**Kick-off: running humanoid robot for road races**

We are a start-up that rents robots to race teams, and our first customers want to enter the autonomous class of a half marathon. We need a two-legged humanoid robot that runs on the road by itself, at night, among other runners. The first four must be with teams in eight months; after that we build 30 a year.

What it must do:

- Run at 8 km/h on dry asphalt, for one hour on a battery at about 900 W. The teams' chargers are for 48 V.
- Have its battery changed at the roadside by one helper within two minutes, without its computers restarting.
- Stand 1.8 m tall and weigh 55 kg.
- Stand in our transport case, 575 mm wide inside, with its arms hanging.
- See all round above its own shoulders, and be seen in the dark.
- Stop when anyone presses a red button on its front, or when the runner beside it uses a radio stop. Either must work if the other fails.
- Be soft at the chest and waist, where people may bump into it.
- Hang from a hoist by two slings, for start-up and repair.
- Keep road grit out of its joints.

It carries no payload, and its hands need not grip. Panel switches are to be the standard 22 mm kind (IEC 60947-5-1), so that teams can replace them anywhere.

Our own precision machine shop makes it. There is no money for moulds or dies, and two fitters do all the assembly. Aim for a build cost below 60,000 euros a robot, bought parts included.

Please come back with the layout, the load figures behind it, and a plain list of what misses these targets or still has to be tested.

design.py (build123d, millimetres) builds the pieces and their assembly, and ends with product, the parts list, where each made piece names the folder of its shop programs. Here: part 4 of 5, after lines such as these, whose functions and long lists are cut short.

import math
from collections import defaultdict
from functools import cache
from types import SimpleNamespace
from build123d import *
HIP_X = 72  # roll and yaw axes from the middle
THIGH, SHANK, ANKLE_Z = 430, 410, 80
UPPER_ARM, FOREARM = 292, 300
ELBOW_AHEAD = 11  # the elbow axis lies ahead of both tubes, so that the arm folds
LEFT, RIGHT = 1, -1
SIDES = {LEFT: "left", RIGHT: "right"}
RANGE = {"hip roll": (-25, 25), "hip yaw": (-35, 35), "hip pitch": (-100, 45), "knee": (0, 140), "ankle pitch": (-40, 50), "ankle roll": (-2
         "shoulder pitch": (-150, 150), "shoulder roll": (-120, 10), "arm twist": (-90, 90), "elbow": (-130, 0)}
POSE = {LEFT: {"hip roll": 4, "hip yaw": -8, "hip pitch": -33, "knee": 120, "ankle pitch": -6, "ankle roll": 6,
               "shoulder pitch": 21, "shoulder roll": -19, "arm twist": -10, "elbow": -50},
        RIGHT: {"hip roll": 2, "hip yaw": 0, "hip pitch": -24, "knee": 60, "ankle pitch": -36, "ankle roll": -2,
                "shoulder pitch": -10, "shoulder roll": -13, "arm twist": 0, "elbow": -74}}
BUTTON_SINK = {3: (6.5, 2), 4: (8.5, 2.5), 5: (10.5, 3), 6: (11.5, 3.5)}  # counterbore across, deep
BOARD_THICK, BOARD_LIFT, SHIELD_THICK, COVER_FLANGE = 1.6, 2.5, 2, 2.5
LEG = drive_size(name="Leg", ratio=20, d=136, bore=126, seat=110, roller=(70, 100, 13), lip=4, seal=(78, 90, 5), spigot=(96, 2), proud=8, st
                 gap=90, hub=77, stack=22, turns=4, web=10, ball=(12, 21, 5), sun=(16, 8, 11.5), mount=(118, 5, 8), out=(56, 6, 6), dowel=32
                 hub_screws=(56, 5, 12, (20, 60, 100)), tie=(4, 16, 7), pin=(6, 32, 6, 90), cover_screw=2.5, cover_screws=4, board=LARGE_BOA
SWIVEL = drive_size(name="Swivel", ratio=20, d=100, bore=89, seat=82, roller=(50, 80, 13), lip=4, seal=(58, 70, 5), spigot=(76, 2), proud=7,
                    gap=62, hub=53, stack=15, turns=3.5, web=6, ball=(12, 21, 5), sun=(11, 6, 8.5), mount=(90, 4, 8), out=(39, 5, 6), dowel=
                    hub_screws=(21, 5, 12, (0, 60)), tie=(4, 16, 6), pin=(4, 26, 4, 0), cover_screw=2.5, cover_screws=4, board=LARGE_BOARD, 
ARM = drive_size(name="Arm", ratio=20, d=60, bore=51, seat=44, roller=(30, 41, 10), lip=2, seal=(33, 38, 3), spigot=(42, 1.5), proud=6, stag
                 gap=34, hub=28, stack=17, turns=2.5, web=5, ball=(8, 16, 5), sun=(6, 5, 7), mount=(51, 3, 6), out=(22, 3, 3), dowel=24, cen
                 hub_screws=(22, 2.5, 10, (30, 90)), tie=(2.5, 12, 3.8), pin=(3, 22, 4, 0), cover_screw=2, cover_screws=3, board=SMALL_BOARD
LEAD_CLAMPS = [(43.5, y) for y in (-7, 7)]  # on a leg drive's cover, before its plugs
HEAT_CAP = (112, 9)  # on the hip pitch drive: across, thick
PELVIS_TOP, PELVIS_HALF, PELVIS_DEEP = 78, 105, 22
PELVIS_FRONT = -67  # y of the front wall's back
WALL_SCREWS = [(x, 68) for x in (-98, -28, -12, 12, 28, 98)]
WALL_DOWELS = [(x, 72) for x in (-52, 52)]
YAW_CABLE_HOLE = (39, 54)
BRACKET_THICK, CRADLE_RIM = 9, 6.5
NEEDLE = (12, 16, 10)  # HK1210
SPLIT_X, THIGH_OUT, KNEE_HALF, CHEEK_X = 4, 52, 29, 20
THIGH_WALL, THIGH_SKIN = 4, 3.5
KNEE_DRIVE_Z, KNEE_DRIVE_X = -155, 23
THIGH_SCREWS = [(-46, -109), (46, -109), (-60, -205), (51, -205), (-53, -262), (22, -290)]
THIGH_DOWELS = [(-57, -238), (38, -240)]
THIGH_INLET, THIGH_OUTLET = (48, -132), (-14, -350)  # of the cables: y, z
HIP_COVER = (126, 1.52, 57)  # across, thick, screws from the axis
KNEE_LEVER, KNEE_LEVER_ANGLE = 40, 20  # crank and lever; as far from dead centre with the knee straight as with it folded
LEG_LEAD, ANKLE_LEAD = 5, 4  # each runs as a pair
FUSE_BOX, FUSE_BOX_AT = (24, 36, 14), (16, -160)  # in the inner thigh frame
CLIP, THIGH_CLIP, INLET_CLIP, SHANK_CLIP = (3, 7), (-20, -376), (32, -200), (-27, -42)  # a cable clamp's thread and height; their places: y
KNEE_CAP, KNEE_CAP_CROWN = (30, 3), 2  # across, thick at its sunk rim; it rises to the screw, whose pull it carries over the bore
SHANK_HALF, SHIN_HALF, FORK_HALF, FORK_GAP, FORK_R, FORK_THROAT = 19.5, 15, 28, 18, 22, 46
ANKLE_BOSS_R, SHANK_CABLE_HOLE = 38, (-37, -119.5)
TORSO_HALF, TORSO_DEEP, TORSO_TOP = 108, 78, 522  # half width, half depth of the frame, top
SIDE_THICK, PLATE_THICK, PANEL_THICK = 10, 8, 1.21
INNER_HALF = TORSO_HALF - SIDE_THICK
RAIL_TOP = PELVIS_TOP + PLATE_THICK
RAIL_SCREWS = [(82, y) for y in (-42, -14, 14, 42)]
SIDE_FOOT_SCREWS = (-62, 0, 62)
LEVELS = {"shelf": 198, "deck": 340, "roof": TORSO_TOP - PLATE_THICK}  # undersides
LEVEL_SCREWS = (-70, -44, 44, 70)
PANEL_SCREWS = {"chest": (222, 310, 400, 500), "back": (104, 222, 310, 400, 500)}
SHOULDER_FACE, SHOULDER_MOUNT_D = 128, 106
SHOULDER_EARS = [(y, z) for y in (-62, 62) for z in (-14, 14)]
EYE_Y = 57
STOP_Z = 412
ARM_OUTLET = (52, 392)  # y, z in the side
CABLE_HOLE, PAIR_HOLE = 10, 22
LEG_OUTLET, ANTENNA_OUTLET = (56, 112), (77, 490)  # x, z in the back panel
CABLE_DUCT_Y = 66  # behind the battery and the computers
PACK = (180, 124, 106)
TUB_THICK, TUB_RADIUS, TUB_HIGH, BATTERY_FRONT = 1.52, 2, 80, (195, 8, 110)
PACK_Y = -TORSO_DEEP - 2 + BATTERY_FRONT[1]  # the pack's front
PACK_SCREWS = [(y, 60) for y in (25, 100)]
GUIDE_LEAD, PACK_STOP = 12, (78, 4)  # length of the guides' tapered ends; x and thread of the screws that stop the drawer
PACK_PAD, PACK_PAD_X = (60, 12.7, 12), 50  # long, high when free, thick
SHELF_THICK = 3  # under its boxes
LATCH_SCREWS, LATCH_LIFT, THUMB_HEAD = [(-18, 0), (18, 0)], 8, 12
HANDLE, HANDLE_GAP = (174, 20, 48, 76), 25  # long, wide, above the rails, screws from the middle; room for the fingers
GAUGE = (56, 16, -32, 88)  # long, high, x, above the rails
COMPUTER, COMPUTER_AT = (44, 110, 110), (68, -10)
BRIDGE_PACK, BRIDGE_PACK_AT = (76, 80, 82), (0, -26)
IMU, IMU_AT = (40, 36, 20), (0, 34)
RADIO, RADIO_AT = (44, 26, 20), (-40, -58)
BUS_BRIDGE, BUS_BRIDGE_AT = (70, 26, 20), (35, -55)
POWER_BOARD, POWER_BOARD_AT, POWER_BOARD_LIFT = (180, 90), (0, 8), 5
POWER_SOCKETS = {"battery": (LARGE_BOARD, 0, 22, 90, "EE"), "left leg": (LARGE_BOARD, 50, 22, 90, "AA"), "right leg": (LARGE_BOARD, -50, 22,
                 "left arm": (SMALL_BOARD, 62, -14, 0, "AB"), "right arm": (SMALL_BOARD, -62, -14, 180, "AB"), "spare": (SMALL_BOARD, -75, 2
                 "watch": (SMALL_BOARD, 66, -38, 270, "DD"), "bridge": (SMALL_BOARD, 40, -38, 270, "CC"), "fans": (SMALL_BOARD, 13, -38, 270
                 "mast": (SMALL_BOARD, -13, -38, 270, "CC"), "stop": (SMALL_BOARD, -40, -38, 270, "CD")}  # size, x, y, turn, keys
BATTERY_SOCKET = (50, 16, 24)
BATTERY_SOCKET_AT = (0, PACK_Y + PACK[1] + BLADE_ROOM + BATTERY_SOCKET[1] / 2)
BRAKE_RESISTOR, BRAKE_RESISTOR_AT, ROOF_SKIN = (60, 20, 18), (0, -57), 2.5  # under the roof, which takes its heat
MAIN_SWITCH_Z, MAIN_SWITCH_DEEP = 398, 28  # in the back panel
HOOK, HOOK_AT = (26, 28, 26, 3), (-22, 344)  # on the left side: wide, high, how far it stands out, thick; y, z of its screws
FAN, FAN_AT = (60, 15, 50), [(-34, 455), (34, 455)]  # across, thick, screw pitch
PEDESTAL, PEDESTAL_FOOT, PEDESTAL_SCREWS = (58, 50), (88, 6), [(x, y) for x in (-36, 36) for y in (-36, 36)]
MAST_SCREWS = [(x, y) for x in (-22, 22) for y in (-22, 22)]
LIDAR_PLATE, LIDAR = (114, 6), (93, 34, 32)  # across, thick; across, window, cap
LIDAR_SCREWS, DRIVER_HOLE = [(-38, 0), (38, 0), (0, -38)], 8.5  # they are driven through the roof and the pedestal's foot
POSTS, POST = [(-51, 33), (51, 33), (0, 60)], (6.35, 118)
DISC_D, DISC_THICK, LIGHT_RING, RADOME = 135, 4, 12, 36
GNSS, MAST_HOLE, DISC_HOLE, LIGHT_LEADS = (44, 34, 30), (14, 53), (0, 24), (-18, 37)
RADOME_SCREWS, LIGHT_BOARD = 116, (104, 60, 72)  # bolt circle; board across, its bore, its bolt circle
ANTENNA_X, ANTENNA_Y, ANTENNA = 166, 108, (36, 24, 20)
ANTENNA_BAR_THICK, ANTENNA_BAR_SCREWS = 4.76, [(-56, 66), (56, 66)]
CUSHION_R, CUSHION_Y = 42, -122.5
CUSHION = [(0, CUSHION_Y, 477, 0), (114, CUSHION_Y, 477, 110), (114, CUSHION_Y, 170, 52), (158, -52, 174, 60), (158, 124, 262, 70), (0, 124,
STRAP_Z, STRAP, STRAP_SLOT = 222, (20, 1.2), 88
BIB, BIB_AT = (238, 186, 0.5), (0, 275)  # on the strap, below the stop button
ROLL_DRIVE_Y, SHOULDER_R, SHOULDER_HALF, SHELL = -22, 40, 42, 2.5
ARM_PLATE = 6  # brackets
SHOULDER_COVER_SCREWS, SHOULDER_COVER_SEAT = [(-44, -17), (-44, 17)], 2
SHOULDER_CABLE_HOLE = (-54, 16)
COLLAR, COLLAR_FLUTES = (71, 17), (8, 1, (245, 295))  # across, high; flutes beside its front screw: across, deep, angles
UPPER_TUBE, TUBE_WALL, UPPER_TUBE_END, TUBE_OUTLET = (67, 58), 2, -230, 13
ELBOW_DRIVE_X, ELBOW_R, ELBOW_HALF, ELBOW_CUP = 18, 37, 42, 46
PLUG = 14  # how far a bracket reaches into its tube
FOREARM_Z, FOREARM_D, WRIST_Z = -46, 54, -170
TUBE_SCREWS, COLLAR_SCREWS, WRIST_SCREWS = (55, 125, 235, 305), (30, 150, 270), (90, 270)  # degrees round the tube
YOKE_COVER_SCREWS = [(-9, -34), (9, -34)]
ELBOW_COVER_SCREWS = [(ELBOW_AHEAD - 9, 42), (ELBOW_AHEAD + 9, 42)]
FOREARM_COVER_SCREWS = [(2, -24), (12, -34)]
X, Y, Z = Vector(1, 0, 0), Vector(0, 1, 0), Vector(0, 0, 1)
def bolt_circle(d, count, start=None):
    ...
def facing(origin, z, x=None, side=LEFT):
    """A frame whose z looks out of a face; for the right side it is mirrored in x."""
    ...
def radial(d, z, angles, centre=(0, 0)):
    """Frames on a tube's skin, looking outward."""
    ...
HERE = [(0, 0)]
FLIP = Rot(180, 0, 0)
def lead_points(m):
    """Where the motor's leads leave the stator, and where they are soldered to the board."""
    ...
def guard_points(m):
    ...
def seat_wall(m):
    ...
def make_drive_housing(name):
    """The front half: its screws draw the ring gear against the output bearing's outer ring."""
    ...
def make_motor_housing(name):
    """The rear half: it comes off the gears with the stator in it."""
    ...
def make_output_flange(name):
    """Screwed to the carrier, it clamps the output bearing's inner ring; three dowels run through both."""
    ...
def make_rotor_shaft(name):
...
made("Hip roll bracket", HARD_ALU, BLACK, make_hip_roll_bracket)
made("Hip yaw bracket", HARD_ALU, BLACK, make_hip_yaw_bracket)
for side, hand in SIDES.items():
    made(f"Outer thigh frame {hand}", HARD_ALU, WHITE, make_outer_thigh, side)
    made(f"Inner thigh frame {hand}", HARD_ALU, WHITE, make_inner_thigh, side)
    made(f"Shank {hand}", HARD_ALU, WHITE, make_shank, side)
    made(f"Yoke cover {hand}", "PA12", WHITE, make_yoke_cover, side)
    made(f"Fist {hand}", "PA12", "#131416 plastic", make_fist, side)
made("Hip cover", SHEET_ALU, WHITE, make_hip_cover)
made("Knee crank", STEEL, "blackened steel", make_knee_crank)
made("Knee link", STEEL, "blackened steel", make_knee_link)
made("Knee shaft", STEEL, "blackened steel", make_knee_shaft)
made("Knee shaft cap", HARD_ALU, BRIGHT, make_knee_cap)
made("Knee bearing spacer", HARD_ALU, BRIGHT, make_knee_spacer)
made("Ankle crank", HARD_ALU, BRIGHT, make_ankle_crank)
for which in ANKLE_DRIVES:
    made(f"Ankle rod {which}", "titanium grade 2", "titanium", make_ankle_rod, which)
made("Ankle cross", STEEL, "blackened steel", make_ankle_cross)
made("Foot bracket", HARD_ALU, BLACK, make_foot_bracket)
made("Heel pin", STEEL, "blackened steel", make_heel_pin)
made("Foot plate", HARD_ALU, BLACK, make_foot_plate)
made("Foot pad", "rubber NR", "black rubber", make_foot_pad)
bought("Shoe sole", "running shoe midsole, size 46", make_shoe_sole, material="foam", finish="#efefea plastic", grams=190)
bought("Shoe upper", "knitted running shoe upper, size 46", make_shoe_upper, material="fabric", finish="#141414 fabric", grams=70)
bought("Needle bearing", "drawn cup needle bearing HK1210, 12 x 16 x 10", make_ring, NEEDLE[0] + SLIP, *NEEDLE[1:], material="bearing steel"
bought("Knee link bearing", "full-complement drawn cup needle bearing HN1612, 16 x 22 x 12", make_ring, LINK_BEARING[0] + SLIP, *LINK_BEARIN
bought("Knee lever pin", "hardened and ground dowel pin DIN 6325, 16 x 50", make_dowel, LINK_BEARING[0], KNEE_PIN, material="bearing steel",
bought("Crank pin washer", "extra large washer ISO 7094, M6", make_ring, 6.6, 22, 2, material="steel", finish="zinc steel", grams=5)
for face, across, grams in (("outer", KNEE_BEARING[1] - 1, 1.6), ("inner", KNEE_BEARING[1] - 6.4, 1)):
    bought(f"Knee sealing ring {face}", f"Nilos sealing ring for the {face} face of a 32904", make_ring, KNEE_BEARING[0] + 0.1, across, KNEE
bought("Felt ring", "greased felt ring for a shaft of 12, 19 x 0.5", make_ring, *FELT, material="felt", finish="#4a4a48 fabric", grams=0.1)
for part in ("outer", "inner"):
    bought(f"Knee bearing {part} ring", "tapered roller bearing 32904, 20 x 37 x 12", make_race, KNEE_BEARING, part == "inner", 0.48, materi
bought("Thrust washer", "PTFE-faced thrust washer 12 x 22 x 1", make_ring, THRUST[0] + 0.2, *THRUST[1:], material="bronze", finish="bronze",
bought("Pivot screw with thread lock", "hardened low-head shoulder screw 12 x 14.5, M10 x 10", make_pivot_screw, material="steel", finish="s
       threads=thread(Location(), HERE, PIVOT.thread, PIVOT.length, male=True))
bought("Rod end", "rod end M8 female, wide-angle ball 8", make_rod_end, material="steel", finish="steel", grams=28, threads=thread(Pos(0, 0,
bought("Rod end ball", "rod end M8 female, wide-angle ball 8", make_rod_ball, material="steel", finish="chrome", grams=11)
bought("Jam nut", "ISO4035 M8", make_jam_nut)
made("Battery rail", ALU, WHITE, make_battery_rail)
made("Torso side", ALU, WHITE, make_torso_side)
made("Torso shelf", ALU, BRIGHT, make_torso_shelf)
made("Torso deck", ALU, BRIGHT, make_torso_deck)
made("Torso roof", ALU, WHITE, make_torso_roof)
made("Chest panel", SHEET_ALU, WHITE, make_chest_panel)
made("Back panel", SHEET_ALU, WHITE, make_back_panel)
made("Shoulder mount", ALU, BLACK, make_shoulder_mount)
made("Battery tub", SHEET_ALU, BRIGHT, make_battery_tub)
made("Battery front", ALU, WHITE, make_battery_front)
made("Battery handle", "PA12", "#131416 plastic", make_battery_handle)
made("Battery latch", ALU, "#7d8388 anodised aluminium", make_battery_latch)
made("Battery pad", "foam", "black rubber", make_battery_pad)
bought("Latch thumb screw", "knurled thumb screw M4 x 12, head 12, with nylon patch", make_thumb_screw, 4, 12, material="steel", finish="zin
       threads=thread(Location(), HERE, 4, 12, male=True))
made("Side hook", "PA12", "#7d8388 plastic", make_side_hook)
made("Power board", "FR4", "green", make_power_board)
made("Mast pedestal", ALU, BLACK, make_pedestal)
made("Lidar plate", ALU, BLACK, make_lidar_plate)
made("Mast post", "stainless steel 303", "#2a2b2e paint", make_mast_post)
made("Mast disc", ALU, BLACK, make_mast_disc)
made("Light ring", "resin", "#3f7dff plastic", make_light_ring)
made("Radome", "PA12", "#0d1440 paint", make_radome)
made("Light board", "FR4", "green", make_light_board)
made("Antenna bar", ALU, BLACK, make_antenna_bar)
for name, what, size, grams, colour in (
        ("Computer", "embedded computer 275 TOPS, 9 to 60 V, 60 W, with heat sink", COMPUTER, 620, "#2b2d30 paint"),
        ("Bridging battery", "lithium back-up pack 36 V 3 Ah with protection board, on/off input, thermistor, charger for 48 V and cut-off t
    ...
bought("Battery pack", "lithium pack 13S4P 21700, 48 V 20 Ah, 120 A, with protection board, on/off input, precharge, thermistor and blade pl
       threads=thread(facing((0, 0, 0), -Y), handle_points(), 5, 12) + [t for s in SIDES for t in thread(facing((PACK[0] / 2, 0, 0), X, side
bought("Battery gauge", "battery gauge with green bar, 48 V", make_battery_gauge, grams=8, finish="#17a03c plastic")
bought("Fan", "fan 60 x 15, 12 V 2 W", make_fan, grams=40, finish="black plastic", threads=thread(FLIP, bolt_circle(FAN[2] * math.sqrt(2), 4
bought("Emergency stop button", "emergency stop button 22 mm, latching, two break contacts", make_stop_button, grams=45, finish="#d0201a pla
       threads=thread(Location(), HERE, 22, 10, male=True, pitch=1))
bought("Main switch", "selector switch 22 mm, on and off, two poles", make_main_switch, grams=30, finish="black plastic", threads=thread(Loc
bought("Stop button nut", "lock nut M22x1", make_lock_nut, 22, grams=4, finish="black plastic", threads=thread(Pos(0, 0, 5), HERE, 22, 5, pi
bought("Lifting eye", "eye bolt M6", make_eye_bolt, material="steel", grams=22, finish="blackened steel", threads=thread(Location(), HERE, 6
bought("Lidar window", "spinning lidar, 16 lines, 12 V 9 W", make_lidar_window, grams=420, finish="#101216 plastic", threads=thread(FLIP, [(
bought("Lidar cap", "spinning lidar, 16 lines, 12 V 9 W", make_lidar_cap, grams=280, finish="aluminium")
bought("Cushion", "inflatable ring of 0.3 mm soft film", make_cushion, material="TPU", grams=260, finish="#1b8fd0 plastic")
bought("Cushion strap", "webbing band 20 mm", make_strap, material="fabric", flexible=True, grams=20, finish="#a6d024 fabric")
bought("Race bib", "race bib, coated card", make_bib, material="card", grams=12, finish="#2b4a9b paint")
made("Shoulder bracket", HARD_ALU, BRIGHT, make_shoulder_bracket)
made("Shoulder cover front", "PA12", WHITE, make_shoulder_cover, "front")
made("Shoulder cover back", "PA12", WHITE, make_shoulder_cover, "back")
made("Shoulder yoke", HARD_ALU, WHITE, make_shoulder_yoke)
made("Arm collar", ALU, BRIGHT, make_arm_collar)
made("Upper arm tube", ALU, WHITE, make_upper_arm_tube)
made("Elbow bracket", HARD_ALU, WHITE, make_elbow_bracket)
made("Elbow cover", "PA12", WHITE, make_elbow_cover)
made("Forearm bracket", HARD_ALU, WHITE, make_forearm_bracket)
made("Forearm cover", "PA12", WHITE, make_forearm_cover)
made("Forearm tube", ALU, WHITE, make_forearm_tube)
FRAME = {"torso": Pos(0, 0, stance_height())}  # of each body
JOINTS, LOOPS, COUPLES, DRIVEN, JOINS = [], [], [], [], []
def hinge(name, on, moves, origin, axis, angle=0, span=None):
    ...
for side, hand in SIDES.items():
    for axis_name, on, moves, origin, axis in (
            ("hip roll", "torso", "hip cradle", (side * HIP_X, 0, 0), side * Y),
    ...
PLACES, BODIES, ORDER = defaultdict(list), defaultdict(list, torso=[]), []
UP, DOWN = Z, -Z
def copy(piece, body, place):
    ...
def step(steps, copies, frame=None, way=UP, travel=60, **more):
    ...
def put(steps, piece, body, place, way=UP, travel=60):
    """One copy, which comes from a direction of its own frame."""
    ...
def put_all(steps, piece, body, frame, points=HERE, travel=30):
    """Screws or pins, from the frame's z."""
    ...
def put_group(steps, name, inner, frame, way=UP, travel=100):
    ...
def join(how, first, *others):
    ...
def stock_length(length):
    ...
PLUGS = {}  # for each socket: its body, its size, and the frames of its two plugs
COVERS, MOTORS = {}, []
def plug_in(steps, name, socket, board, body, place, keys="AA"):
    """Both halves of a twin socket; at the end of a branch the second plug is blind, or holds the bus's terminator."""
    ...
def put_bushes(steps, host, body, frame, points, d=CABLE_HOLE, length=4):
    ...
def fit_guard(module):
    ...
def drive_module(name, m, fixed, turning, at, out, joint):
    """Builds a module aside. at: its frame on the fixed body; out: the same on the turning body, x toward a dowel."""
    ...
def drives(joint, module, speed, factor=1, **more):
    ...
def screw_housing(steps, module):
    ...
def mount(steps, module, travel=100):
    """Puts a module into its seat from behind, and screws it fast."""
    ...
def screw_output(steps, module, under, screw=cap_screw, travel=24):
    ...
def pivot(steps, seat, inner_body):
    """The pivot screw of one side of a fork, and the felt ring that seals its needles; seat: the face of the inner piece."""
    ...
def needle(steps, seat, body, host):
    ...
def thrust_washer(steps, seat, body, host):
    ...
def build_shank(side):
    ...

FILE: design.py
def build_thigh(side, hip_pitch):
    """Onto the hip: outer frame with the knee drive, then the shank with its link, then the inner frame."""
    hand, steps = SIDES[side], []
    body, t, bend = f"{hand} thigh", FRAME[f"{hand} thigh"], POSE[side]["knee"]
    crank, link = f"{hand} knee crank", f"{hand} knee link"
    hinge(crank, body, crank, (0, 0, KNEE_DRIVE_Z), X, bend)  # crank and link follow the knee, so they have no range of their own
    hinge(link, crank, link, (0, *lever_point(0)), X, -bend)
    LOOPS.append({"between": [link, f"{hand} shank"], "at": spot(FRAME[f"{hand} shank"], (0, *lever_point(0))), "axis": aim(t, X)})
    outer = put(steps, f"Outer thigh frame {hand}", body, t)
    out = FRAME[crank] * facing((KNEE_DRIVE_X, 0, 0), -X, -Vector(0, *lever_point(0)), side)
    module = drive_module(f"{hand} knee", LEG, body, crank, t * knee_drive(side), out, crank)
    # At 300 N m the link carries 7.5 kN in mid-range and 22 kN at either end, which it bears. To spare the output bearing the controller keeps it to 15 kN:
    # the whole torque from 10 to 130 degrees of bend, and 205 N m at the ends
    drives(f"{hand} knee", module, 1150)
    fit_guard(module)
    mount(steps, module)
    put(steps, "Knee crank", crank, out, UP, 40)
    screw_output(steps, module, KNEE_CRANK_THICK - BUTTON_SINK[6][1], button_screw)
    split = t * facing((SPLIT_X + 10, 0, 0), -X, side=side)
    join("press", outer, *put_all(steps, dowel(5, 16), body, split, [(y, -side * z) for y, z in THIGH_DOWELS]))
    put(steps, cable_clamp(ANKLE_LEAD), body, t * facing((KNEE_HALF, *THIGH_CLIP), X, Z, side), UP, 15)
    inward = -side * X
    put_group(steps, f"{hand} lower leg", build_shank(side), t, inward, 120)
    tip = out * Pos(-KNEE_LEVER, 0, CRANK_PIN[1])
    put(steps, "Crank pin washer", crank, tip, UP, 20)
    put_all(steps, button_screw(6, 10), crank, tip * Pos(0, 0, 2))
    tray, inlet = [], t * facing((-KNEE_HALF, *THIGH_INLET), -X, side=side)
    put(tray, f"Inner thigh frame {hand}", body, t)
    put(tray, cable_clamp(LEG_LEAD), body, t * facing((THIGH_SKIN - KNEE_HALF, *INLET_CLIP), X, Z, side), UP, 15)
    put_units(tray, [("Ankle fuse box", FUSE_BOX, (0, 0))], t * facing((THIGH_SKIN - KNEE_HALF, *FUSE_BOX_AT), X, side=side), THIGH_SKIN, body)
    put(tray, "Feed-through socket", body, inlet, UP, 30)
    put(tray, "Feed-through nut", body, inlet * Pos(0, 0, -THIGH_SKIN - 5), DOWN, 40)
    put_group(steps, f"{hand} inner thigh", tray, t, inward, 90)
    put_all(steps, cap_screw(5, 16), body, t * facing((SPLIT_X - 7, 0, 0), -X, side=side), [(y, -side * z) for y, z in THIGH_SCREWS], 50)
    sunk = KNEE_HALF - KNEE_CAP[1]
    put(steps, "Knee shaft", body, t * facing((sunk, 0, -THIGH), X, side=side), UP, 70)
    cap = t * facing((-sunk, 0, -THIGH), -X, side=side)
    put(steps, "Knee shaft cap", body, cap, UP, 20)
    put_all(steps, button_screw(8, 16), body, cap * Pos(0, 0, KNEE_CAP[1] + KNEE_CAP_CROWN))
    put_group(ORDER, f"{hand} leg", steps, t, side * X, 150)
    screw_output(ORDER, hip_pitch, BRACKET_THICK, travel=70)
    lid = t * facing((THIGH_OUT - HIP_COVER[1], 0, 0), X, side * Y, side)
    put(ORDER, "Hip cover", body, lid, UP, 20)
    put_all(ORDER, button_screw(3, 8), body, lid * Pos(0, 0, HIP_COVER[1]), bolt_circle(2 * HIP_COVER[2], 3, 90))


def build_hips():
    t, yaws, pitches, cradles = FRAME["torso"], {}, {}, {}
    put(ORDER, "Pelvis rear wall", "torso", t)
    for side, hand in SIDES.items():
        cradle, c = f"{hand} hip cradle", FRAME[f"{hand} hip cradle"]
        hip, h = f"{hand} hip", FRAME[f"{hand} hip"]
        roll = drive_module(f"{hand} hip roll", LEG, "torso", cradle, t * roll_drive(side), c * ROLL_OUTPUT, f"{hand} hip roll")
        drives(f"{hand} hip roll", roll, 860)
        fit_guard(roll)
        mount(ORDER, roll)
        cradles[side] = put(ORDER, "Hip roll bracket", cradle, c, -Y, 40)
        screw_output(ORDER, roll, BRACKET_THICK, button_screw)
        turn = Rot(0, 0, 0 if side == LEFT else 180)
        yaws[side] = drive_module(f"{hand} hip yaw", SWIVEL, cradle, hip, c * turn * YAW_DRIVE, h * turn * YAW_DRIVE, f"{hand} hip yaw")
        drives(f"{hand} hip yaw", yaws[side], 860)
        mount(ORDER, yaws[side], 140)
        thrust_washer(ORDER, c * facing((0, POST_FACE, 0), -Y), cradle, cradles[side])
        put(ORDER, "Hip yaw bracket", hip, h * turn, DOWN, 40)
        screw_output(ORDER, yaws[side], 9)
        pitch = pitches[side] = drive_module(f"{hand} hip pitch", LEG, hip, f"{hand} thigh", h * pitch_drive(side), FRAME[f"{hand} thigh"] * thigh_hub(side), f"{hand} hip pitch")
        drives(f"{hand} hip pitch", pitch, 1150)
        end = pitch.at * Pos(0, 0, LEG.z_end) * FLIP
        put(pitch.steps, "Hip drive heat cap", hip, end, UP, 20)
        put_all(pitch.steps, cap_screw(3, 8), hip, end * Pos(0, 0, HEAT_CAP[1] - 4), guard_points(LEG))
    for pitch in pitches.values():
        ORDER.append({"group": pitch.name, "steps": pitch.steps})
        ORDER.append({"put": ["@" + pitch.name], "path": [aim(pitch.at, -12 * Z), aim(FRAME[pitch.fixed], -180 * Z)]})
        screw_housing(ORDER, pitch)
    top_steps = []
    top = put(top_steps, "Pelvis top", "torso", t)
    faces = facing((0, REAR_WALL, 0), Y, -X), facing((0, PELVIS_FRONT, 0), -Y)
    for face in faces:
        join("press", top, *put_all(top_steps, dowel(5, 16), "torso", t * face * Pos(0, 0, -10), WALL_DOWELS))
    put_group(ORDER, "pelvis top", top_steps, t, -Y, 170)
    put_all(ORDER, button_screw(5, 12), "torso", t * faces[0] * Pos(0, 0, seat_wall(LEG) - BUTTON_SINK[5][1]), WALL_SCREWS)
    wall = put(ORDER, "Pelvis front wall", "torso", t, -Y, 30)
    put_all(ORDER, button_screw(5, 12), "torso", t * faces[1] * Pos(0, 0, NEEDLE[2] - 6), WALL_SCREWS)
    for side, hand in SIDES.items():
        needle(ORDER, t * facing((side * HIP_X, PELVIS_FRONT, 0), -Y), "torso", wall)
        pivot(ORDER, FRAME[f"{hand} hip cradle"] * facing((0, POST_FACE, 0), -Y), f"{hand} hip cradle")
    return pitches


# ---------------------------------------------------------------- torso
def put_units(steps, units, top, thick, body="torso"):
    for name, size, at in units:
        put(steps, name, body, top * Pos(*at), UP, 30)
        put_all(steps, button_screw(4, stock_length(thick + 7.5)), body, top * Pos(0, 0, -thick) * Rot(0, 180, 0), [(-x, y) for x, y in unit_points(size, at)])


def build_battery():
    steps, b = [], FRAME["torso"] * Pos(0, PACK_Y, RAIL_TOP)
    put(steps, "Battery tub", "torso", b)
    put(steps, "Battery pack", "torso", b, UP, 120)
    for side in SIDES:
        put_all(steps, button_screw(4, 8), "torso", b * facing((PACK[0] / 2 + TUB_THICK, 0, 0), X, side=side), [(y, side * z) for y, z in PACK_SCREWS])
    front = put(steps, "Battery front", "torso", b, -Y, 20)
    face = b * facing((0, -BATTERY_FRONT[1], 0), -Y)
    join("glue", front, put(steps, "Battery gauge", "torso", face * Pos(*GAUGE[2:], -5), UP, 20))
    put(steps, "Battery handle", "torso", face * Pos(0, HANDLE[2], 0), UP, 20)
    put_all(steps, button_screw(5, 20), "torso", face * Pos(0, 0, 7 - BUTTON_SINK[5][1]), handle_points())
    return steps


def build_mast(steps):
    """On the roof, before that goes in."""
    t = FRAME["torso"]
    foot, plate, disc = t * Pos(0, 0, TORSO_TOP), t * Pos(0, 0, LIDAR_PLATE_Z), t * Pos(0, 0, DISC_Z)
    put(steps, "Mast pedestal", "torso", foot, UP, 20)
    put_all(steps, cap_screw(5, 12), "torso", foot * Pos(0, 0, PEDESTAL_FOOT[1]), PEDESTAL_SCREWS, 16)
    lined, under = [], plate * Rot(0, 180, 0)
    put_bushes(lined, put(lined, "Lidar plate", "torso", plate), "torso", under, mast_holes(), length=LIDAR_PLATE[1])
    put_all(lined, "Mast post", "torso", t * Pos(0, 0, LIDAR_Z), POSTS, 80)
    put_all(lined, button_screw(3, 12), "torso", under, POSTS, 16)
    put_group(steps, "lidar plate", lined, t, UP, 20)
    put_all(steps, button_screw(4, 12), "torso", t * Pos(0, 0, LIDAR_Z - BUTTON_SINK[4][1]), MAST_SCREWS)
    step(steps, [copy(name, "torso", t * Pos(0, 0, LIDAR_Z)) for name in ("Lidar window", "Lidar cap")], t, UP, 125)
    put_all(steps, button_screw(4, 12), "torso", under, LIDAR_SCREWS, 75)
    head, top = [], disc * Pos(0, 0, DISC_THICK)
    put_bushes(head, put(head, "Mast disc", "torso", disc), "torso", disc * Rot(0, 180, 0), [DISC_HOLE], CABLE_HOLE + 2)
    put_units(head, [("Satellite antenna", GNSS, (0, 0))], top, DISC_THICK)
    put(head, "Light board", "torso", top * Pos(0, 0, 3), UP, 40)
    put_all(head, cap_screw(3, 8), "torso", top * Pos(0, 0, 3 + BOARD_THICK), light_board_points(), 40)
    put_group(steps, "mast head", head, t, UP, 20)
    put_all(steps, button_screw(3, 10), "torso", top, POSTS)
    put(steps, "Light ring", "torso", top, UP, 45)
    put(steps, "Radome", "torso", top, UP, 45)
    put_all(steps, tapping_screw(13), "torso", disc * FLIP, bolt_circle(RADOME_SCREWS, 3, 0), 18)


def build_torso():
    t, shoulders = FRAME["torso"], {}
    for side, hand in SIDES.items():
        steps, place = [], t * Rot(0, 0, 0 if side == LEFT else 180)
        put_bushes(steps, put(steps, "Torso side", "torso", place), "torso", t * facing((TORSO_HALF, *ARM_OUTLET), X, side=side), HERE)
        put(steps, "Battery rail", "torso", place, DOWN, 30)
        put_all(steps, button_screw(4, 12), "torso", place * Pos(0, 0, PELVIS_TOP + BUTTON_SINK[4][1]) * FLIP, [(SIDE_SCREW_X - 0.5, y) for y in SIDE_FOOT_SCREWS])
        put_all(steps, cap_screw(PACK_STOP[1], 6), "torso", place * Pos(0, 0, RAIL_TOP), [pack_stop(side)])
        if side == LEFT:
            put(steps, "Side hook", "torso", t * facing((TORSO_HALF, *HOOK_AT), X), UP, 20)
            put_all(steps, button_screw(3, 10), "torso", t * facing((TORSO_HALF + HOOK[3], 0, 0), X), hook_points(), 40)
        put_group(ORDER, f"{hand} side", steps, t, UP, 30)
        put_all(ORDER, button_screw(6, 16), "torso", place * Pos(0, 0, RAIL_TOP - BUTTON_SINK[6][1]), RAIL_SCREWS)
    for level, units in (("shelf", SHELF_UNITS), ("deck", DECK_UNITS), ("roof", [])):
        steps, top = [], t * Pos(0, 0, LEVELS[level] + PLATE_THICK)
        plate = put(steps, f"Torso {level}", "torso", t)
        put_units(steps, units, top, SHELF_THICK)
        if level == "shelf":
            for side in SIDES:
                seat = top * facing((side * PACK_PAD_X + PACK_PAD[2] / 2, PACK_Y + PACK[1] / 2, -SHELF_THICK), -X, Y)
                join("glue", plate, put(steps, "Battery pad", "torso", seat, Y, 20))
            put_units(steps, [("Battery socket", BATTERY_SOCKET, (0, 0))], t * Pos(*BATTERY_SOCKET_AT, LEVELS[level]) * FLIP, PLATE_THICK)
        if level == "deck":
            place = top * Pos(*POWER_BOARD_AT, POWER_BOARD_LIFT)
            pcb = put(steps, "Power board", "torso", place, UP, 30)
            for name, (size, x, y, turn, keys) in POWER_SOCKETS.items():
                seat = place * Pos(x, y, BOARD_THICK) * Rot(0, 0, turn)
                join("solder", pcb, socket := put(steps, socket_piece(size, keys), "torso", seat, UP, 20))
                plug_in(steps, name, socket, size, "torso", seat, keys)
            put_all(steps, cap_screw(3, 8), "torso", top * Pos(0, 0, POWER_BOARD_LIFT + BOARD_THICK), power_board_points())
        if level == "roof":
            put_units(steps, [("Brake resistor", BRAKE_RESISTOR, (0, 0))], top * Pos(*BRAKE_RESISTOR_AT, -ROOF_SKIN) * FLIP, ROOF_SKIN)
            build_mast(steps)
        put_group(ORDER, level, steps, t, Y, 180)
        for side in SIDES:
            put_all(ORDER, cap_screw(3, 12), "torso", t * facing((TORSO_HALF - 5, 0, LEVELS[level] + PLATE_THICK / 2), X, side=side), [(y, 0) for y in LEVEL_SCREWS])
    put_group(ORDER, "battery", build_battery(), t, -Y, 170)  # drawer and latch slide for a change, with the cushion pushed aside, but count as torso
    edge = t * facing((0, -TORSO_DEEP, LEVELS["shelf"] + PLATE_THICK / 2), -Y)
    put(ORDER, "Battery latch", "torso", edge, UP, 20)
    put_all(ORDER, "Latch thumb screw", "torso", edge * Pos(0, 0, 6), LATCH_SCREWS)
    for name, face in (("chest", t * facing((0, -TORSO_DEEP, 0), -Y)), ("back", t * facing((0, TORSO_DEEP, 0), Y, -X))):
        steps, outside = [], face * Pos(0, 0, PANEL_THICK)
        sheet = put(steps, f"{name.title()} panel", "torso", face)
        if name == "chest":
            put(steps, "Emergency stop button", "torso", outside * Pos(0, STOP_Z, 0), UP, 50)
            put(steps, "Stop button nut", "torso", face * Pos(0, STOP_Z, -5), DOWN, 50)
        else:
            for x, z in FAN_AT:
                put(steps, "Fan", "torso", face * Pos(x, z, 0) * FLIP, UP, 20)
            put_all(steps, button_screw(4, 10), "torso", outside, fan_points())
            put(steps, "Main switch", "torso", outside * Pos(0, MAIN_SWITCH_Z, 0), UP, 50)
            put(steps, "Stop button nut", "torso", face * Pos(0, MAIN_SWITCH_Z, -5), DOWN, 50)
            for (x, z), d in ((LEG_OUTLET, PAIR_HOLE), (ANTENNA_OUTLET, CABLE_HOLE)):
                put_bushes(steps, sheet, "torso", outside, [(-x, z), (x, z)], d)
        put_group(ORDER, f"{name} panel", steps, face, UP, 60)
        put_all(ORDER, button_screw(3, 8), "torso", outside, [(side * SIDE_SCREW_X, z) for side in SIDES for z in PANEL_SCREWS[name]])
    top = t * Pos(0, 0, TORSO_TOP)
    for side in SIDES:
        put_all(ORDER, "Lifting eye", "torso", top, [(side * SIDE_SCREW_X, side * EYE_Y)])  # one behind the middle, one in front, so that it hangs upright
    steps = []
    put(steps, "Antenna bar", "torso", top)
    put_units(steps, [("Radio antenna", ANTENNA, (side * ANTENNA_X, ANTENNA_Y)) for side in SIDES], top * Pos(0, 0, ANTENNA_BAR_THICK), ANTENNA_BAR_THICK)
    put_group(ORDER, "antenna bar", steps, t, Y, 80)
    put_all(ORDER, cap_screw(5, 12), "torso", top * Pos(0, 0, ANTENNA_BAR_THICK), ANTENNA_BAR_SCREWS)


# ---------------------------------------------------------------- arms
def build_arm(side):
    hand, t = SIDES[side], FRAME["torso"]
    shoulder, yoke, upper, fore = (f"{hand} {body}" for body in ("shoulder", "yoke", "upper arm", "forearm"))
    s, k, u, f = FRAME[shoulder] * Rot(0, 0 if side == LEFT else 180, 0), FRAME[yoke], FRAME[upper], FRAME[fore]
    e = u * Pos(0, -ELBOW_AHEAD, -UPPER_ARM)
    pitch = drive_module(f"{hand} shoulder pitch", SWIVEL, "torso", shoulder, t * shoulder_drive(side), s * SHOULDER_HUB, f"{hand} shoulder pitch")
    roll = drive_module(f"{hand} shoulder roll", ARM, shoulder, yoke, s * ARM_ROLL_DRIVE, k * YOKE_HUB, f"{hand} shoulder roll")
    twist = drive_module(f"{hand} arm twist", ARM, upper, yoke, u * TWIST_DRIVE, k * TWIST_HUB, f"{hand} arm twist")
    elbow = drive_module(f"{hand} elbow", ARM, upper, fore, e * ELBOW_DRIVE, f * FOREARM_HUB, f"{hand} elbow")
    # The controller holds the shoulder pitch to 35 N m; the arm's paired bearings bear a tilt of 85
    for module, speed in ((pitch, 690), (roll, 570), (twist, 570), (elbow, 570)):
        drives(module.name.removesuffix(" drive"), module, speed)
    steps = []
    put(steps, "Shoulder mount", "torso", pitch.at)
    mount(steps, pitch)
    put_group(ORDER, f"{hand} shoulder mount", steps, pitch.at, UP, 90)
    put_all(ORDER, button_screw(5, 12), "torso", pitch.at * Pos(0, 0, TORSO_HALF + 5 - SHOULDER_FACE), [(z, y) for y, z in SHOULDER_EARS], 40)
    put(ORDER, "Shoulder bracket", shoulder, s, X, 30)
    screw_output(ORDER, pitch, 7)
    mount(ORDER, roll, 80)
    put(ORDER, "Shoulder cover front", shoulder, s, -Y, 60)
    put(ORDER, "Shoulder cover back", shoulder, s, Y, 60)
    put_all(ORDER, tapping_screw(13), shoulder, s * facing((0, ROLL_DRIVE_Y + SHOULDER_COVER_SEAT, 0), Y), SHOULDER_COVER_SCREWS, 80)

    steps, lower = [], []
    put(steps, "Arm collar", upper, u)
    mount(steps, twist, 80)
    put(steps, "Shoulder yoke", yoke, k, UP, 20)
    screw_output(steps, twist, ARM_PLATE, button_screw, 16)
    put_bushes(steps, put(steps, "Upper arm tube", upper, u, DOWN, 80), upper, u * radial(UPPER_TUBE[0], TUBE_OUTLET_Z, [90])[0], HERE, TUBE_OUTLET, 3)
    for frame in radial(COLLAR[0], COLLAR_SCREW_Z, COLLAR_SCREWS):
        put_all(steps, button_screw(3, 5), upper, u * frame)
    put(lower, "Elbow bracket", upper, e)
    mount(lower, elbow, 80)
    put(lower, "Elbow cover", upper, e, -X, 90)
    put_all(lower, cap_screw(3, 10), upper, e * facing((ELBOW_DRIVE_X - 5, 0, 0), -X), [(y, -z) for y, z in ELBOW_COVER_SCREWS], 70)
    hand_steps, tube = [], f * Pos(0, ELBOW_AHEAD, 0)
    put(hand_steps, "Forearm bracket", fore, f)
    put(hand_steps, "Forearm tube", fore, tube, DOWN, 30)
    put(hand_steps, f"Fist {hand}", fore, tube * Pos(0, 0, WRIST_Z), DOWN, 30)
    for frame in radial(FOREARM_D, FOREARM_TUBE_Z - PLUG / 2, TUBE_SCREWS):
        put_all(hand_steps, button_screw(3, 8), fore, tube * frame)
    for frame in radial(FOREARM_D, WRIST_Z + PLUG / 2, WRIST_SCREWS):
        put_all(hand_steps, tapping_screw(9.5), fore, tube * frame)
    put_group(lower, fore, hand_steps, f, X, 100)
    screw_output(lower, elbow, ARM_PLATE)
    put(lower, "Forearm cover", fore, f, X, 100)
    put_all(lower, button_screw(3, 8), fore, f * facing((FOREARM_FACE + ARM_PLATE + 3, 0, 0), X), FOREARM_COVER_SCREWS)
    put_group(steps, f"{hand} elbow", lower, u, DOWN, 30)
    for frame in radial(UPPER_TUBE[1], UPPER_TUBE_END + PLUG / 2, TUBE_SCREWS):
        put_all(steps, button_screw(3, 8), upper, u * frame)
    put_group(ORDER, f"{hand} arm", steps, k, -Y, 100)
    screw_output(ORDER, roll, ARM_PLATE)
    put(ORDER, f"Yoke cover {hand}", yoke, k, -Y, 100)
    put_all(ORDER, button_screw(3, 8), yoke, k * facing((0, YOKE_FACE - ARM_PLATE - 3, 0), -Y), YOKE_COVER_SCREWS)


def dress():
    t = FRAME["torso"]
    cushion, strap = copy("Cushion", "torso", t), copy("Cushion strap", "torso", t * Pos(0, 0, STRAP_Z))
    ORDER.extend({"put": [name], "in_place": "tied"} for name in (cushion, strap))
    bib = put(ORDER, "Race bib", "torso", t * facing((BIB_AT[0], CUSHION[0][1] - CUSHION_R - STRAP[1], BIB_AT[1]), -Y), UP, 30)
    join("tie", strap, cushion, "Chest panel-1")
    join("glue", strap, bib)


@cache
def build():
    for side, hip_pitch in build_hips().items():
        build_thigh(side, hip_pitch)
    build_torso()
    for side in SIDES:
        build_arm(side)
    dress()

def shape(name):
    function, args = SHAPES[name]
    return function(*args)


# ================================================================ cables
BLUE, ORANGE, DARK = "#2fb4e8 plastic", "#d06a1c plastic", "black rubber"
CABLES = []


def via(body, point, way=None, side=LEFT):
    """A point of a cable's way, given as on the left side."""
    frame = FRAME[body if body == "torso" else f"{SIDES[side]} {body}"]
    mirrored = lambda v: (side * v[0], v[1], v[2])
    return body if body == "torso" else f"{SIDES[side]} {body}", Vector(spot(frame, mirrored(point))), way and Vector(aim(frame, mirrored(way)))


def plug(name, half, face=X, arriving=False):
    """Where a cable leaves one face of a plug; half is -1 or 1."""
    body, size, frames = PLUGS[name]
    frame = frames[half > 0]
    return body, Vector(spot(frame, [a * b / 2 for a, b in zip(face, size.plug)])), Vector(aim(frame, -face if arriving else face))


def clamped(name, half, arriving=False):
    """From a leg drive's plug straight through the clamp before it."""
    (body, size, _), (x, y), cover = PLUGS[name], LEAD_CLAMPS[half > 0], COVERS[name]
    points = [(body, Vector(spot(cover, (at, y, CLIP[1]))), Vector(aim(cover, -X if arriving else X))) for at in (size.socket_at + size.plug[0] / 2, x + 3)]
    return points[::-1] if arriving else points


def cable(d, finish, *points, pair=False, tails=((), ())):
    """A pair is two sleeved leads side by side: supply, and return with the bus. With tails it is two whole cables, which part at the end."""
    for shift, tail in zip((-1, 1) if pair else (0,), tails):
        course, through, across = points + tail, [], X
        for k, (before, (body, at, way), after) in enumerate(zip(course[:1] + course, course, course[1:] + course[-1:])):
            way = (way or sum((v.normalized() for v in (at - before[1], after[1] - at) if v.length), Vector())).normalized()
            if pair and k < len(points):
                across = (across - way * across.dot(way)).normalized()
                at += across * shift * (d / 2 + 0.1)
            through.append([body, [round(v, 2) for v in at], [round(v, 3) for v in way]])
        CABLES.append({"d": d, "finish": finish, "through": through})


def wire_leg(side):
    hand, duct = SIDES[side], CABLE_DUCT_Y
    t, hip, thigh, shank = (lambda point, way=None, body=body: via(body, point, way, side) for body in ("torso", "hip", "thigh", "shank"))
    deck, down, inward = LEVELS["deck"], (0, 0, -1), (-1, 0, 0)
    x, z = LEG_OUTLET
    cable(LEG_LEAD, BLUE, plug(f"{hand} leg", -side), t((x, duct, deck), down), t((x, duct - 2, z + 34), down), t((x, TORSO_DEEP, z), (0, 1, -1)), t((66, 135, 86)), t((86, 170, 36)),
          t((118, 170, -22)), t((123, 164, -54)), t((102, 160, -72), inward), *clamped(f"{hand} hip roll", -side, True), pair=True)
    x, y = YAW_CABLE_HOLE
    bow = t((42, duct, LEVELS["shelf"] - 10), down), t((8, duct, RAIL_TOP + 50), down)  # behind the battery; the hip's roll draws on it
    cable(4.5, DARK, plug(f"{hand} leg", side), t((44, duct, deck), down), *bow, t((x + 1, y - 2, PELVIS_TOP), (0, -1, -2)),
          t((x, y - 16, 50)), plug(f"{hand} hip yaw", -side, Y * -side, True))
    cable(LEG_LEAD, BLUE, *clamped(f"{hand} hip roll", side), t((60, 160, -88)), t((32, 146, -118)), hip((-48, 106, -120)), *clamped(f"{hand} hip pitch", -side, True), pair=True)
    y, z = THIGH_INLET
    cable(LEG_LEAD, BLUE, *clamped(f"{hand} hip pitch", side), hip((-22, 88, -152)), hip((-30, 108, -200)), hip((-28, 88, -246)), thigh((-KNEE_HALF - 14, y, z), (1, 0, 0)), pair=True)
    cable(LEG_LEAD, DARK, thigh((-14.5, y, z - 7), down), thigh((THIGH_SKIN - KNEE_HALF + CLIP[1], *INLET_CLIP), down), thigh((-12, 25, -228)), thigh((4, 16, -248)), thigh((30, 12, -254), (1, 0, 0)),
          thigh((78, 9, -252)), thigh((103, 7, -234)), *clamped(f"{hand} knee", side, True), pair=True)
    (fy, fz), (wide, long, _) = FUSE_BOX_AT, FUSE_BOX
    cable(ANKLE_LEAD, DARK, thigh((-15.5, y - 6, z - 3.5), (0, -2, -1.5)), thigh((-17, fy + wide / 2, fz + 12), (0, -2, -1.5)), pair=True)
    (y, z), (hy, hz) = THIGH_OUTLET, SHANK_CABLE_HOLE
    lower = shank((44, -40, -78)), shank((51, -37, -112)), plug(f"{hand} lower ankle", -side, X, True)
    upper = shank((34, -41, -74)), shank((38, -41, -101)), shank((SHANK_HALF, hy, hz), inward), shank((-SHANK_HALF - 14, hy, hz), inward), plug(f"{hand} upper ankle", side, X, True)
    cable(ANKLE_LEAD, DARK, thigh((-18, fy - 2, fz - long / 2), down), thigh((-17, 8, -225)), thigh((-9, 5, -260)), thigh((7, 3, -286)), thigh((16, -7, -308)), thigh((18, y, z + 22)),
          thigh((27, y, z), (1, 0, -1.2)), thigh((KNEE_HALF + CLIP[1], *THIGH_CLIP), down), thigh((56, -14, -412)), shank((52, -23, -8)),
          shank((SHANK_HALF + CLIP[1], *SHANK_CLIP), down), pair=True, tails=(upper, lower)[::side])


def wire_arm(side):
    hand = SIDES[side]
    t, shoulder, arm = (lambda point, way=None, body=body: via(body, point, way, side) for body in ("torso", "shoulder", "upper arm"))
    (y, z), (hx, hy), up, down = ARM_OUTLET, SHOULDER_CABLE_HOLE, (0, 0, 1), (0, 0, -1)
    cable(4, DARK, plug(f"{hand} arm", -1, Z), plug(f"{hand} shoulder pitch", side, X, True))
    cable(4, DARK, plug(f"{hand} shoulder pitch", -side), t((64, 26, z + 3)), t((INNER_HALF, y, z), (1, 0, 0)), t((TORSO_HALF + 2, y, z), (1, 0, 0)), t((132, 54, 368)), t((150, 50, 340)),
          t((178, 44, 350)), shoulder((hx + 12, hy - 4, -76)), shoulder((hx, hy - 2.5, -38), up), shoulder((hx, 22, -14)), plug(f"{hand} shoulder roll", side, X, True))
    cable(4, DARK, plug(f"{hand} shoulder roll", -side), shoulder((hx + 5, 28, -2)), shoulder((hx - 1, hy + 3, -38), down), shoulder((hx + 2, 34, -84)), arm((-46, 58, -150)), arm((-26, 78, -166)),
          arm((0, 76, -134)), arm((0, UPPER_TUBE[0] / 2 + 1, TUBE_OUTLET_Z), (0, -1, 0)), plug(f"{hand} arm twist", -side, X, True))
    elbow = lambda x, y, z: via("upper arm", (side * x, y - ELBOW_AHEAD, z - UPPER_ARM), None, side)
    cable(4, DARK, plug(f"{hand} arm twist", side, Z), arm((0, 4, -180)), elbow(-7, 11, 62), elbow(-14, 11, 45), elbow(-29, 9, 35), plug(f"{hand} elbow", 1, X, True))


def wire_torso():
    t = lambda point, way=None, side=LEFT: via("torso", point, way, side)
    up, down, back, ahead = (0, 0, 1), (0, 0, -1), (0, 1, 0), (0, -1, 0)
    duct, shelf, deck = CABLE_DUCT_Y, LEVELS["shelf"] + PLATE_THICK, LEVELS["deck"] + PLATE_THICK
    rear, inner = COMPUTER_AT[1] + COMPUTER[1] / 2, COMPUTER_AT[0] - COMPUTER[0] / 2
    cable(5, ORANGE, t((-20, BRIDGE_PACK_AT[1] + BRIDGE_PACK[1] / 2, 270), back), t((-35, duct, 320), up), t((-35, duct, deck + 8), up), t((-42, 56, 384)), t((-62, 40, 388)), plug("spare", -1, Z, True))
    x, y = BRAKE_RESISTOR_AT
    cable(4, ORANGE, plug("spare", 1, Z), t((-80, 14, 384)), t((-70, -40, 394)), t((-58, -62, 440)), t((-52, -60, 490)), t((x - BRAKE_RESISTOR[0] / 2, y, TORSO_TOP - 14), (1, 0, 0)))
    cable(2, DARK, *[t((GAUGE[2], y, RAIL_TOP + GAUGE[3]), back) for y in (PACK_Y - BATTERY_FRONT[1] + 5, PACK_Y)])
    for side, hand in SIDES.items():
        s = lambda point, way=None: t(point, way, side)
        cable(8, ORANGE, s((6, BATTERY_SOCKET_AT[1], LEVELS["shelf"]), up), s((6, duct, deck - 8), up), plug("battery", -side, X, True))
        cable(4, DARK, plug(f"{hand} arm", 1), s((86, 12, 368)), s((88, 42, 372)), s((76, 64, 358)), s((68, duct, deck - 18), down), s((68, duct, 312), down), s((68, rear, 290), ahead))
        x, z = ANTENNA_OUTLET
        cable(3, DARK, s((80, rear, 296), back), s((80, duct + 6, 324), up), s((x, duct - 2, z - 24), up), s((x, TORSO_DEEP, z), (0, 2, 1)), s((96, ANTENNA_Y + 20, 516)),
              s((122, ANTENNA_Y + 14, 536)), s((ANTENNA_X - ANTENNA[0] / 2, ANTENNA_Y, TORSO_TOP + 14), (1, 0, 0)))
        x, z = FAN_AT[1]
        cable(2.5, DARK, plug("fans", side, Z), s((x - 10, 20, 400)), s((x, 71, z - FAN[0] / 2), up))
        x, y = MAST_HOLE
        head = [t((DISC_HOLE[0] + 2 * side, DISC_HOLE[1], DISC_Z), up)]
        head += [t((2, 22, DISC_Z + 16)), t((2, GNSS[1] / 2, DISC_Z + 25))] if side == LEFT else [t((-10, 30.5, DISC_Z + 19), (-16, 13, 0)), t((*LIGHT_LEADS, DISC_Z + DISC_THICK + 3 + BOARD_THICK), down)]
        cable(3, DARK, plug("mast", side, Z), t((5 * side - 8, -20, 450)), s((6, 6, TORSO_TOP), (0, 1, 4)), s((9, 27, TORSO_TOP + 27)), s((x, y, LIDAR_Z - 2), (0, 1, 5)), s((x - 3, y - 1, 644)), *head)
    cable(5, DARK, t((52, rear, 300), back), t((35, duct, deck - 10), up), t((24, 52, 400)), t((2, 4, 470)), t((0, -2, TORSO_TOP), up), t((0, 0, LIDAR_Z), up))
    cable(5, DARK, *[t((x, -15, 302), (1, 0, 0)) for x in (-inner, inner)])
    cable(3, DARK, t((IMU[0] / 2, IMU_AT[1], shelf + 10), (1, 0, 0)), t((inner, 28.5, shelf + 12), (1, 0, 0)))
    cable(4, DARK, t((*BUS_BRIDGE_AT, deck), down), t((inner, -48.5, 300), (1, 0, -1)))
    top = deck + RADIO[2]
    for name, half, x in (("bridge", -1, 36), ("bridge", 1, 44), ("watch", -1, 62)):
        cable(3, DARK, plug(name, half, Z), t((x, -44, top + 18), ahead), t((x, BUS_BRIDGE_AT[1] - 4, top), down))
    cable(3, DARK, plug("watch", 1, Z), t((60, -28, 396)), t((30, -16, 408)), t((4, 18, 402)), t((0, TORSO_DEEP + PANEL_THICK - MAIN_SWITCH_DEEP, MAIN_SWITCH_Z), back))
    cable(3, "#d0201a plastic", plug("stop", -1, Z), t((-44, -44, top + 18), ahead), t((-44, RADIO_AT[1], top), down))
    cable(3, "#d0201a plastic", plug("stop", 1, Z), t((-31, -44, STOP_Z - 12)), t((-10, -52, STOP_Z), (1, 0, 0)))
    for m, body, at in MOTORS:
        start, end = lead_points(m)
        ends = [Vector(spot(at, (*start, m.z_back + 2))), Vector(spot(at, (*end, m.z_board)))]
        cable(m.board.lead, "#b5402a plastic", *[(body, point, ends[1] - ends[0]) for point in ends])


def harness():
    for side in SIDES:
        wire_leg(side)
        wire_arm(side)
    wire_torso()
    return CABLES


# ================================================================ the run
AXES = list(RANGE)
STRIDE = [  # one side's angles, in the order of RANGE, at the eight beats of a stride
    (2, 0, -24, 60, -36, -2, -10, -13, 0, -74),  # mid-stance
    (1, 2, -8, 66, -39, -1, -30, -12, 12, -92),  # push
    (-2, 5, 20, 48, -6, 3, -46, -10, 24, -104),  # toe-off
    (-1, 2, 8, 100, 22, 4, -16, -14, 10, -80),  # the heel rises
    (4, -8, -33, 120, -6, 6, 21, -19, -10, -50),  # the knee passes
    (2, -6, -58, 112, -10, 2, 36, -22, -18, -52),  # knee high
    (0, -3, -62, 78, -14, -3, 42, -21, -20, -56),  # reach
    (1, -1, -43, 66, -24, -1, 14, -16, -8, -64)]  # landing


def beat(k):
    """The left side is half a stride ahead of the right."""
    return {f"{hand} {axis}": angle - POSE[side][axis] for side, hand in SIDES.items() for axis, angle in zip(AXES, STRIDE[(k + 4 * (side == LEFT)) % len(STRIDE)])}


SHOW = [{"move": beat(k), "seconds": 0.25, "steady": True} for k in range(1, 25)]


if __name__ == "__main__":
    build()
    assembly = Compound(children=[
        *[at * make_drive_housing("Leg") for at in PLACES["Leg drive housing"]],  # Leg drive housing
        *[at * make_motor_housing("Leg") for at in PLACES["Leg drive motor housing"]],  # Leg drive motor housing
        *[at * make_output_flange("Leg") for at in PLACES["Leg drive output flange"]],  # Leg drive output flange
        *[at * make_rotor_shaft("Leg") for at in PLACES["Leg drive rotor shaft"]],  # Leg drive rotor shaft
        *[at * make_end_shield("Leg") for at in PLACES["Leg drive end shield"]],  # Leg drive end shield
        *[at * make_drive_cover("Leg") for at in PLACES["Leg drive cover"]],  # Leg drive cover
        *[at * make_stator("Leg") for at in PLACES["Leg drive stator"]],  # Leg drive stator
        *[at * make_rotor("Leg") for at in PLACES["Leg drive rotor"]],  # Leg drive rotor
        *[at * make_ring_gear("Leg") for at in PLACES["Leg drive ring gear"]],  # Leg drive ring gear
        *[at * make_planet_carrier("Leg") for at in PLACES["Leg drive planet carrier"]],  # Leg drive planet carrier
        *[at * make_sun_gear("Leg") for at in PLACES["Leg drive sun gear"]],  # Leg drive sun gear
        *[at * shape("Leg drive output bearing outer ring") for at in PLACES["Leg drive output bearing outer ring"]],  # Leg drive output bearing outer ring
        *[at * shape("Leg drive output bearing inner ring") for at in PLACES["Leg drive output bearing inner ring"]],  # Leg drive output bearing inner ring
        *[at * shape("Leg drive lip seal") for at in PLACES["Leg drive lip seal"]],  # Leg drive lip seal
        *[at * make_drive_housing("Swivel") for at in PLACES["Swivel drive housing"]],  # Swivel drive housing
        *[at * make_motor_housing("Swivel") for at in PLACES["Swivel drive motor housing"]],  # Swivel drive motor housing
        *[at * make_output_flange("Swivel") for at in PLACES["Swivel drive output flange"]],  # Swivel drive output flange
        *[at * make_rotor_shaft("Swivel") for at in PLACES["Swivel drive rotor shaft"]],  # Swivel drive rotor shaft
        *[at * make_end_shield("Swivel") for at in PLACES["Swivel drive end shield"]],  # Swivel drive end shield
        *[at * make_drive_cover("Swivel") for at in PLACES["Swivel drive cover"]],  # Swivel drive cover
        *[at * make_stator("Swivel") for at in PLACES["Swivel drive stator"]],  # Swivel drive stator
        *[at * make_rotor("Swivel") for at in PLACES["Swivel drive rotor"]],  # Swivel drive rotor
        *[at * make_ring_gear("Swivel") for at in PLACES["Swivel drive ring gear"]],  # Swivel drive ring gear
        *[at * make_planet_carrier("Swivel") for at in PLACES["Swivel drive planet carrier"]],  # Swivel drive planet carrier
        *[at * make_sun_gear("Swivel") for at in PLACES["Swivel drive sun gear"]],  # Swivel drive sun gear
        *[at * shape("Swivel drive output bearing outer ring") for at in PLACES["Swivel drive output bearing outer ring"]],  # Swivel drive output bearing outer ring
        *[at * shape("Swivel drive output bearing inner ring") for at in PLACES["Swivel drive output bearing inner ring"]],  # Swivel drive output bearing inner ring
        *[at * shape("Swivel drive lip seal") for at in PLACES["Swivel drive lip seal"]],  # Swivel drive lip seal
        *[at * make_drive_housing("Ankle") for at in PLACES["Ankle drive housing"]],  # Ankle drive housing
        *[at * make_motor_housing("Ankle") for at in PLACES["Ankle drive motor housing"]],  # Ankle drive motor housing
        *[at * make_output_flange("Ankle") for at in PLACES["Ankle drive output flange"]],  # Ankle drive output flange
        *[at * make_rotor_shaft("Ankle") for at in PLACES["Ankle drive rotor shaft"]],  # Ankle drive rotor shaft
        *[at * make_end_shield("Ankle") for at in PLACES["Ankle drive end shield"]],  # Ankle drive end shield
        *[at * make_drive_cover("Ankle") for at in PLACES["Ankle drive cover"]],  # Ankle drive cover
        *[at * make_stator("Ankle") for at in PLACES["Ankle drive stator"]],  # Ankle drive stator
        *[at * make_rotor("Ankle") for at in PLACES["Ankle drive rotor"]],  # Ankle drive rotor
        *[at * make_ring_gear("Ankle") for at in PLACES["Ankle drive ring gear"]],  # Ankle drive ring gear
        *[at * make_planet_carrier("Ankle") for at in PLACES["Ankle drive planet carrier"]],  # Ankle drive planet carrier
        *[at * make_sun_gear("Ankle") for at in PLACES["Ankle drive sun gear"]],  # Ankle drive sun gear
        *[at * shape("Ankle drive output bearing outer ring") for at in PLACES["Ankle drive output bearing outer ring"]],  # Ankle drive output bearing outer ring
        *[at * shape("Ankle drive output bearing inner ring") for at in PLACES["Ankle drive output bearing inner ring"]],  # Ankle drive output bearing inner ring
        *[at * shape("Ankle drive lip seal") for at in PLACES["Ankle drive lip seal"]],  # Ankle drive lip seal
        *[at * make_drive_housing("Arm") for at in PLACES["Arm drive housing"]],  # Arm drive housing
        *[at * make_motor_housing("Arm") for at in PLACES["Arm drive motor housing"]],  # Arm drive motor housing
        *[at * make_output_flange("Arm") for at in PLACES["Arm drive output flange"]],  # Arm drive output flange
        *[at * make_rotor_shaft("Arm") for at in PLACES["Arm drive rotor shaft"]],  # Arm drive rotor shaft
        *[at * make_end_shield("Arm") for at in PLACES["Arm drive end shield"]],  # Arm drive end shield
        *[at * make_drive_cover("Arm") for at in PLACES["Arm drive cover"]],  # Arm drive cover
        *[at * make_stator("Arm") for at in PLACES["Arm drive stator"]],  # Arm drive stator
        *[at * make_rotor("Arm") for at in PLACES["Arm drive rotor"]],  # Arm drive rotor
        *[at * make_ring_gear("Arm") for at in PLACES["Arm drive ring gear"]],  # Arm drive ring gear
        *[at * make_planet_carrier("Arm") for at in PLACES["Arm drive planet carrier"]],  # Arm drive planet carrier
        *[at * make_sun_gear("Arm") for at in PLACES["Arm drive sun gear"]],  # Arm drive sun gear
        *[at * shape("Arm drive output bearing outer ring") for at in PLACES["Arm drive output bearing outer ring"]],  # Arm drive output bearing outer ring
        *[at * shape("Arm drive output bearing inner ring") for at in PLACES["Arm drive output bearing inner ring"]],  # Arm drive output bearing inner ring
        *[at * shape("Arm drive lip seal") for at in PLACES["Arm drive lip seal"]],  # Arm drive lip seal
        *[at * make_driver_board("Large") for at in PLACES["Large driver board with encoder"]],  # Large driver board with encoder
        *[at * make_thermal_pad("Large") for at in PLACES["Large thermal pad"]],  # Large thermal pad
        *[at * make_driver_board("Small") for at in PLACES["Small driver board with encoder"]],  # Small driver board with encoder
        *[at * make_thermal_pad("Small") for at in PLACES["Small thermal pad"]],  # Small thermal pad
        *[at * make_lamp() for at in PLACES["Light pipe"]],  # Light pipe
        *[at * make_drive_guard("Leg") for at in PLACES["Leg drive guard"]],  # Leg drive guard
        *[at * make_drive_guard("Ankle") for at in PLACES["Ankle drive guard"]],  # Ankle drive guard
        *[at * make_feed_through() for at in PLACES["Feed-through socket"]],  # Feed-through socket
        *[at * make_lock_nut(16) for at in PLACES["Feed-through nut"]],  # Feed-through nut
        *[at * shape("Encoder magnet") for at in PLACES["Encoder magnet"]],  # Encoder magnet
        *[at * make_heat_cap() for at in PLACES["Hip drive heat cap"]],  # Hip drive heat cap
        *[at * make_pelvis_top() for at in PLACES["Pelvis top"]],  # Pelvis top
        *[at * make_pelvis_rear_wall() for at in PLACES["Pelvis rear wall"]],  # Pelvis rear wall
        *[at * make_pelvis_front_wall() for at in PLACES["Pelvis front wall"]],  # Pelvis front wall
        *[at * make_hip_roll_bracket() for at in PLACES["Hip roll bracket"]],  # Hip roll bracket
        *[at * make_hip_yaw_bracket() for at in PLACES["Hip yaw bracket"]],  # Hip yaw bracket
        *[at * make_outer_thigh(LEFT) for at in PLACES["Outer thigh frame left"]],  # Outer thigh frame left
        *[at * make_inner_thigh(LEFT) for at in PLACES["Inner thigh frame left"]],  # Inner thigh frame left
        *[at * make_shank(LEFT) for at in PLACES["Shank left"]],  # Shank left
        *[at * make_yoke_cover(LEFT) for at in PLACES["Yoke cover left"]],  # Yoke cover left
        *[at * make_fist(LEFT) for at in PLACES["Fist left"]],  # Fist left
        *[at * make_outer_thigh(RIGHT) for at in PLACES["Outer thigh frame right"]],  # Outer thigh frame right
        *[at * make_inner_thigh(RIGHT) for at in PLACES["Inner thigh frame right"]],  # Inner thigh frame right
        *[at * make_shank(RIGHT) for at in PLACES["Shank right"]],  # Shank right
        *[at * make_yoke_cover(RIGHT) for at in PLACES["Yoke cover right"]],  # Yoke cover right
        *[at * make_fist(RIGHT) for at in PLACES["Fist right"]],  # Fist right
        *[at * make_hip_cover() for at in PLACES["Hip cover"]],  # Hip cover
        *[at * make_knee_crank() for at in PLACES["Knee crank"]],  # Knee crank
        *[at * make_knee_link() for at in PLACES["Knee link"]],  # Knee link
        *[at * make_knee_shaft() for at in PLACES["Knee shaft"]],  # Knee shaft
        *[at * make_knee_cap() for at in PLACES["Knee shaft cap"]],  # Knee shaft cap
        *[at * make_knee_spacer() for at in PLACES["Knee bearing spacer"]],  # Knee bearing spacer
        *[at * make_ankle_crank() for at in PLACES["Ankle crank"]],  # Ankle crank
        *[at * make_ankle_rod("upper") for at in PLACES["Ankle rod upper"]],  # Ankle rod upper
        *[at * make_ankle_rod("lower") for at in PLACES["Ankle rod lower"]],  # Ankle rod lower
        *[at * make_ankle_cross() for at in PLACES["Ankle cross"]],  # Ankle cross
        *[at * make_foot_bracket() for at in PLACES["Foot bracket"]],  # Foot bracket
        *[at * make_heel_pin() for at in PLACES["Heel pin"]],  # Heel pin
        *[at * make_foot_plate() for at in PLACES["Foot plate"]],  # Foot plate
        *[at * make_foot_pad() for at in PLACES["Foot pad"]],  # Foot pad
        *[at * make_shoe_sole() for at in PLACES["Shoe sole"]],  # Shoe sole
        *[at * make_shoe_upper() for at in PLACES["Shoe upper"]],  # Shoe upper
        *[at * shape("Needle bearing") for at in PLACES["Needle bearing"]],  # Needle bearing
        *[at * shape("Knee link bearing") for at in PLACES["Knee link bearing"]],  # Knee link bearing
        *[at * make_dowel(16, 50) for at in PLACES["Knee lever pin"]],  # Knee lever pin
        *[at * shape("Crank pin washer") for at in PLACES["Crank pin washer"]],  # Crank pin washer
        *[at * shape("Knee sealing ring outer") for at in PLACES["Knee sealing ring outer"]],  # Knee sealing ring outer
        *[at * shape("Knee sealing ring inner") for at in PLACES["Knee sealing ring inner"]],  # Knee sealing ring inner
        *[at * shape("Felt ring") for at in PLACES["Felt ring"]],  # Felt ring
        *[at * shape("Knee bearing outer ring") for at in PLACES["Knee bearing outer ring"]],  # Knee bearing outer ring
        *[at * shape("Knee bearing inner ring") for at in PLACES["Knee bearing inner ring"]],  # Knee bearing inner ring
        *[at * shape("Thrust washer") for at in PLACES["Thrust washer"]],  # Thrust washer
        *[at * make_pivot_screw() for at in PLACES["Pivot screw with thread lock"]],  # Pivot screw with thread lock
        *[at * make_rod_end() for at in PLACES["Rod end"]],  # Rod end
        *[at * make_rod_ball() for at in PLACES["Rod end ball"]],  # Rod end ball
        *[at * make_jam_nut() for at in PLACES["Jam nut"]],  # Jam nut
        *[at * make_battery_rail() for at in PLACES["Battery rail"]],  # Battery rail
        *[at * make_torso_side() for at in PLACES["Torso side"]],  # Torso side
        *[at * make_torso_shelf() for at in PLACES["Torso shelf"]],  # Torso shelf
        *[at * make_torso_deck() for at in PLACES["Torso deck"]],  # Torso deck
        *[at * make_torso_roof() for at in PLACES["Torso roof"]],  # Torso roof
        *[at * make_chest_panel() for at in PLACES["Chest panel"]],  # Chest panel
        *[at * make_back_panel() for at in PLACES["Back panel"]],  # Back panel
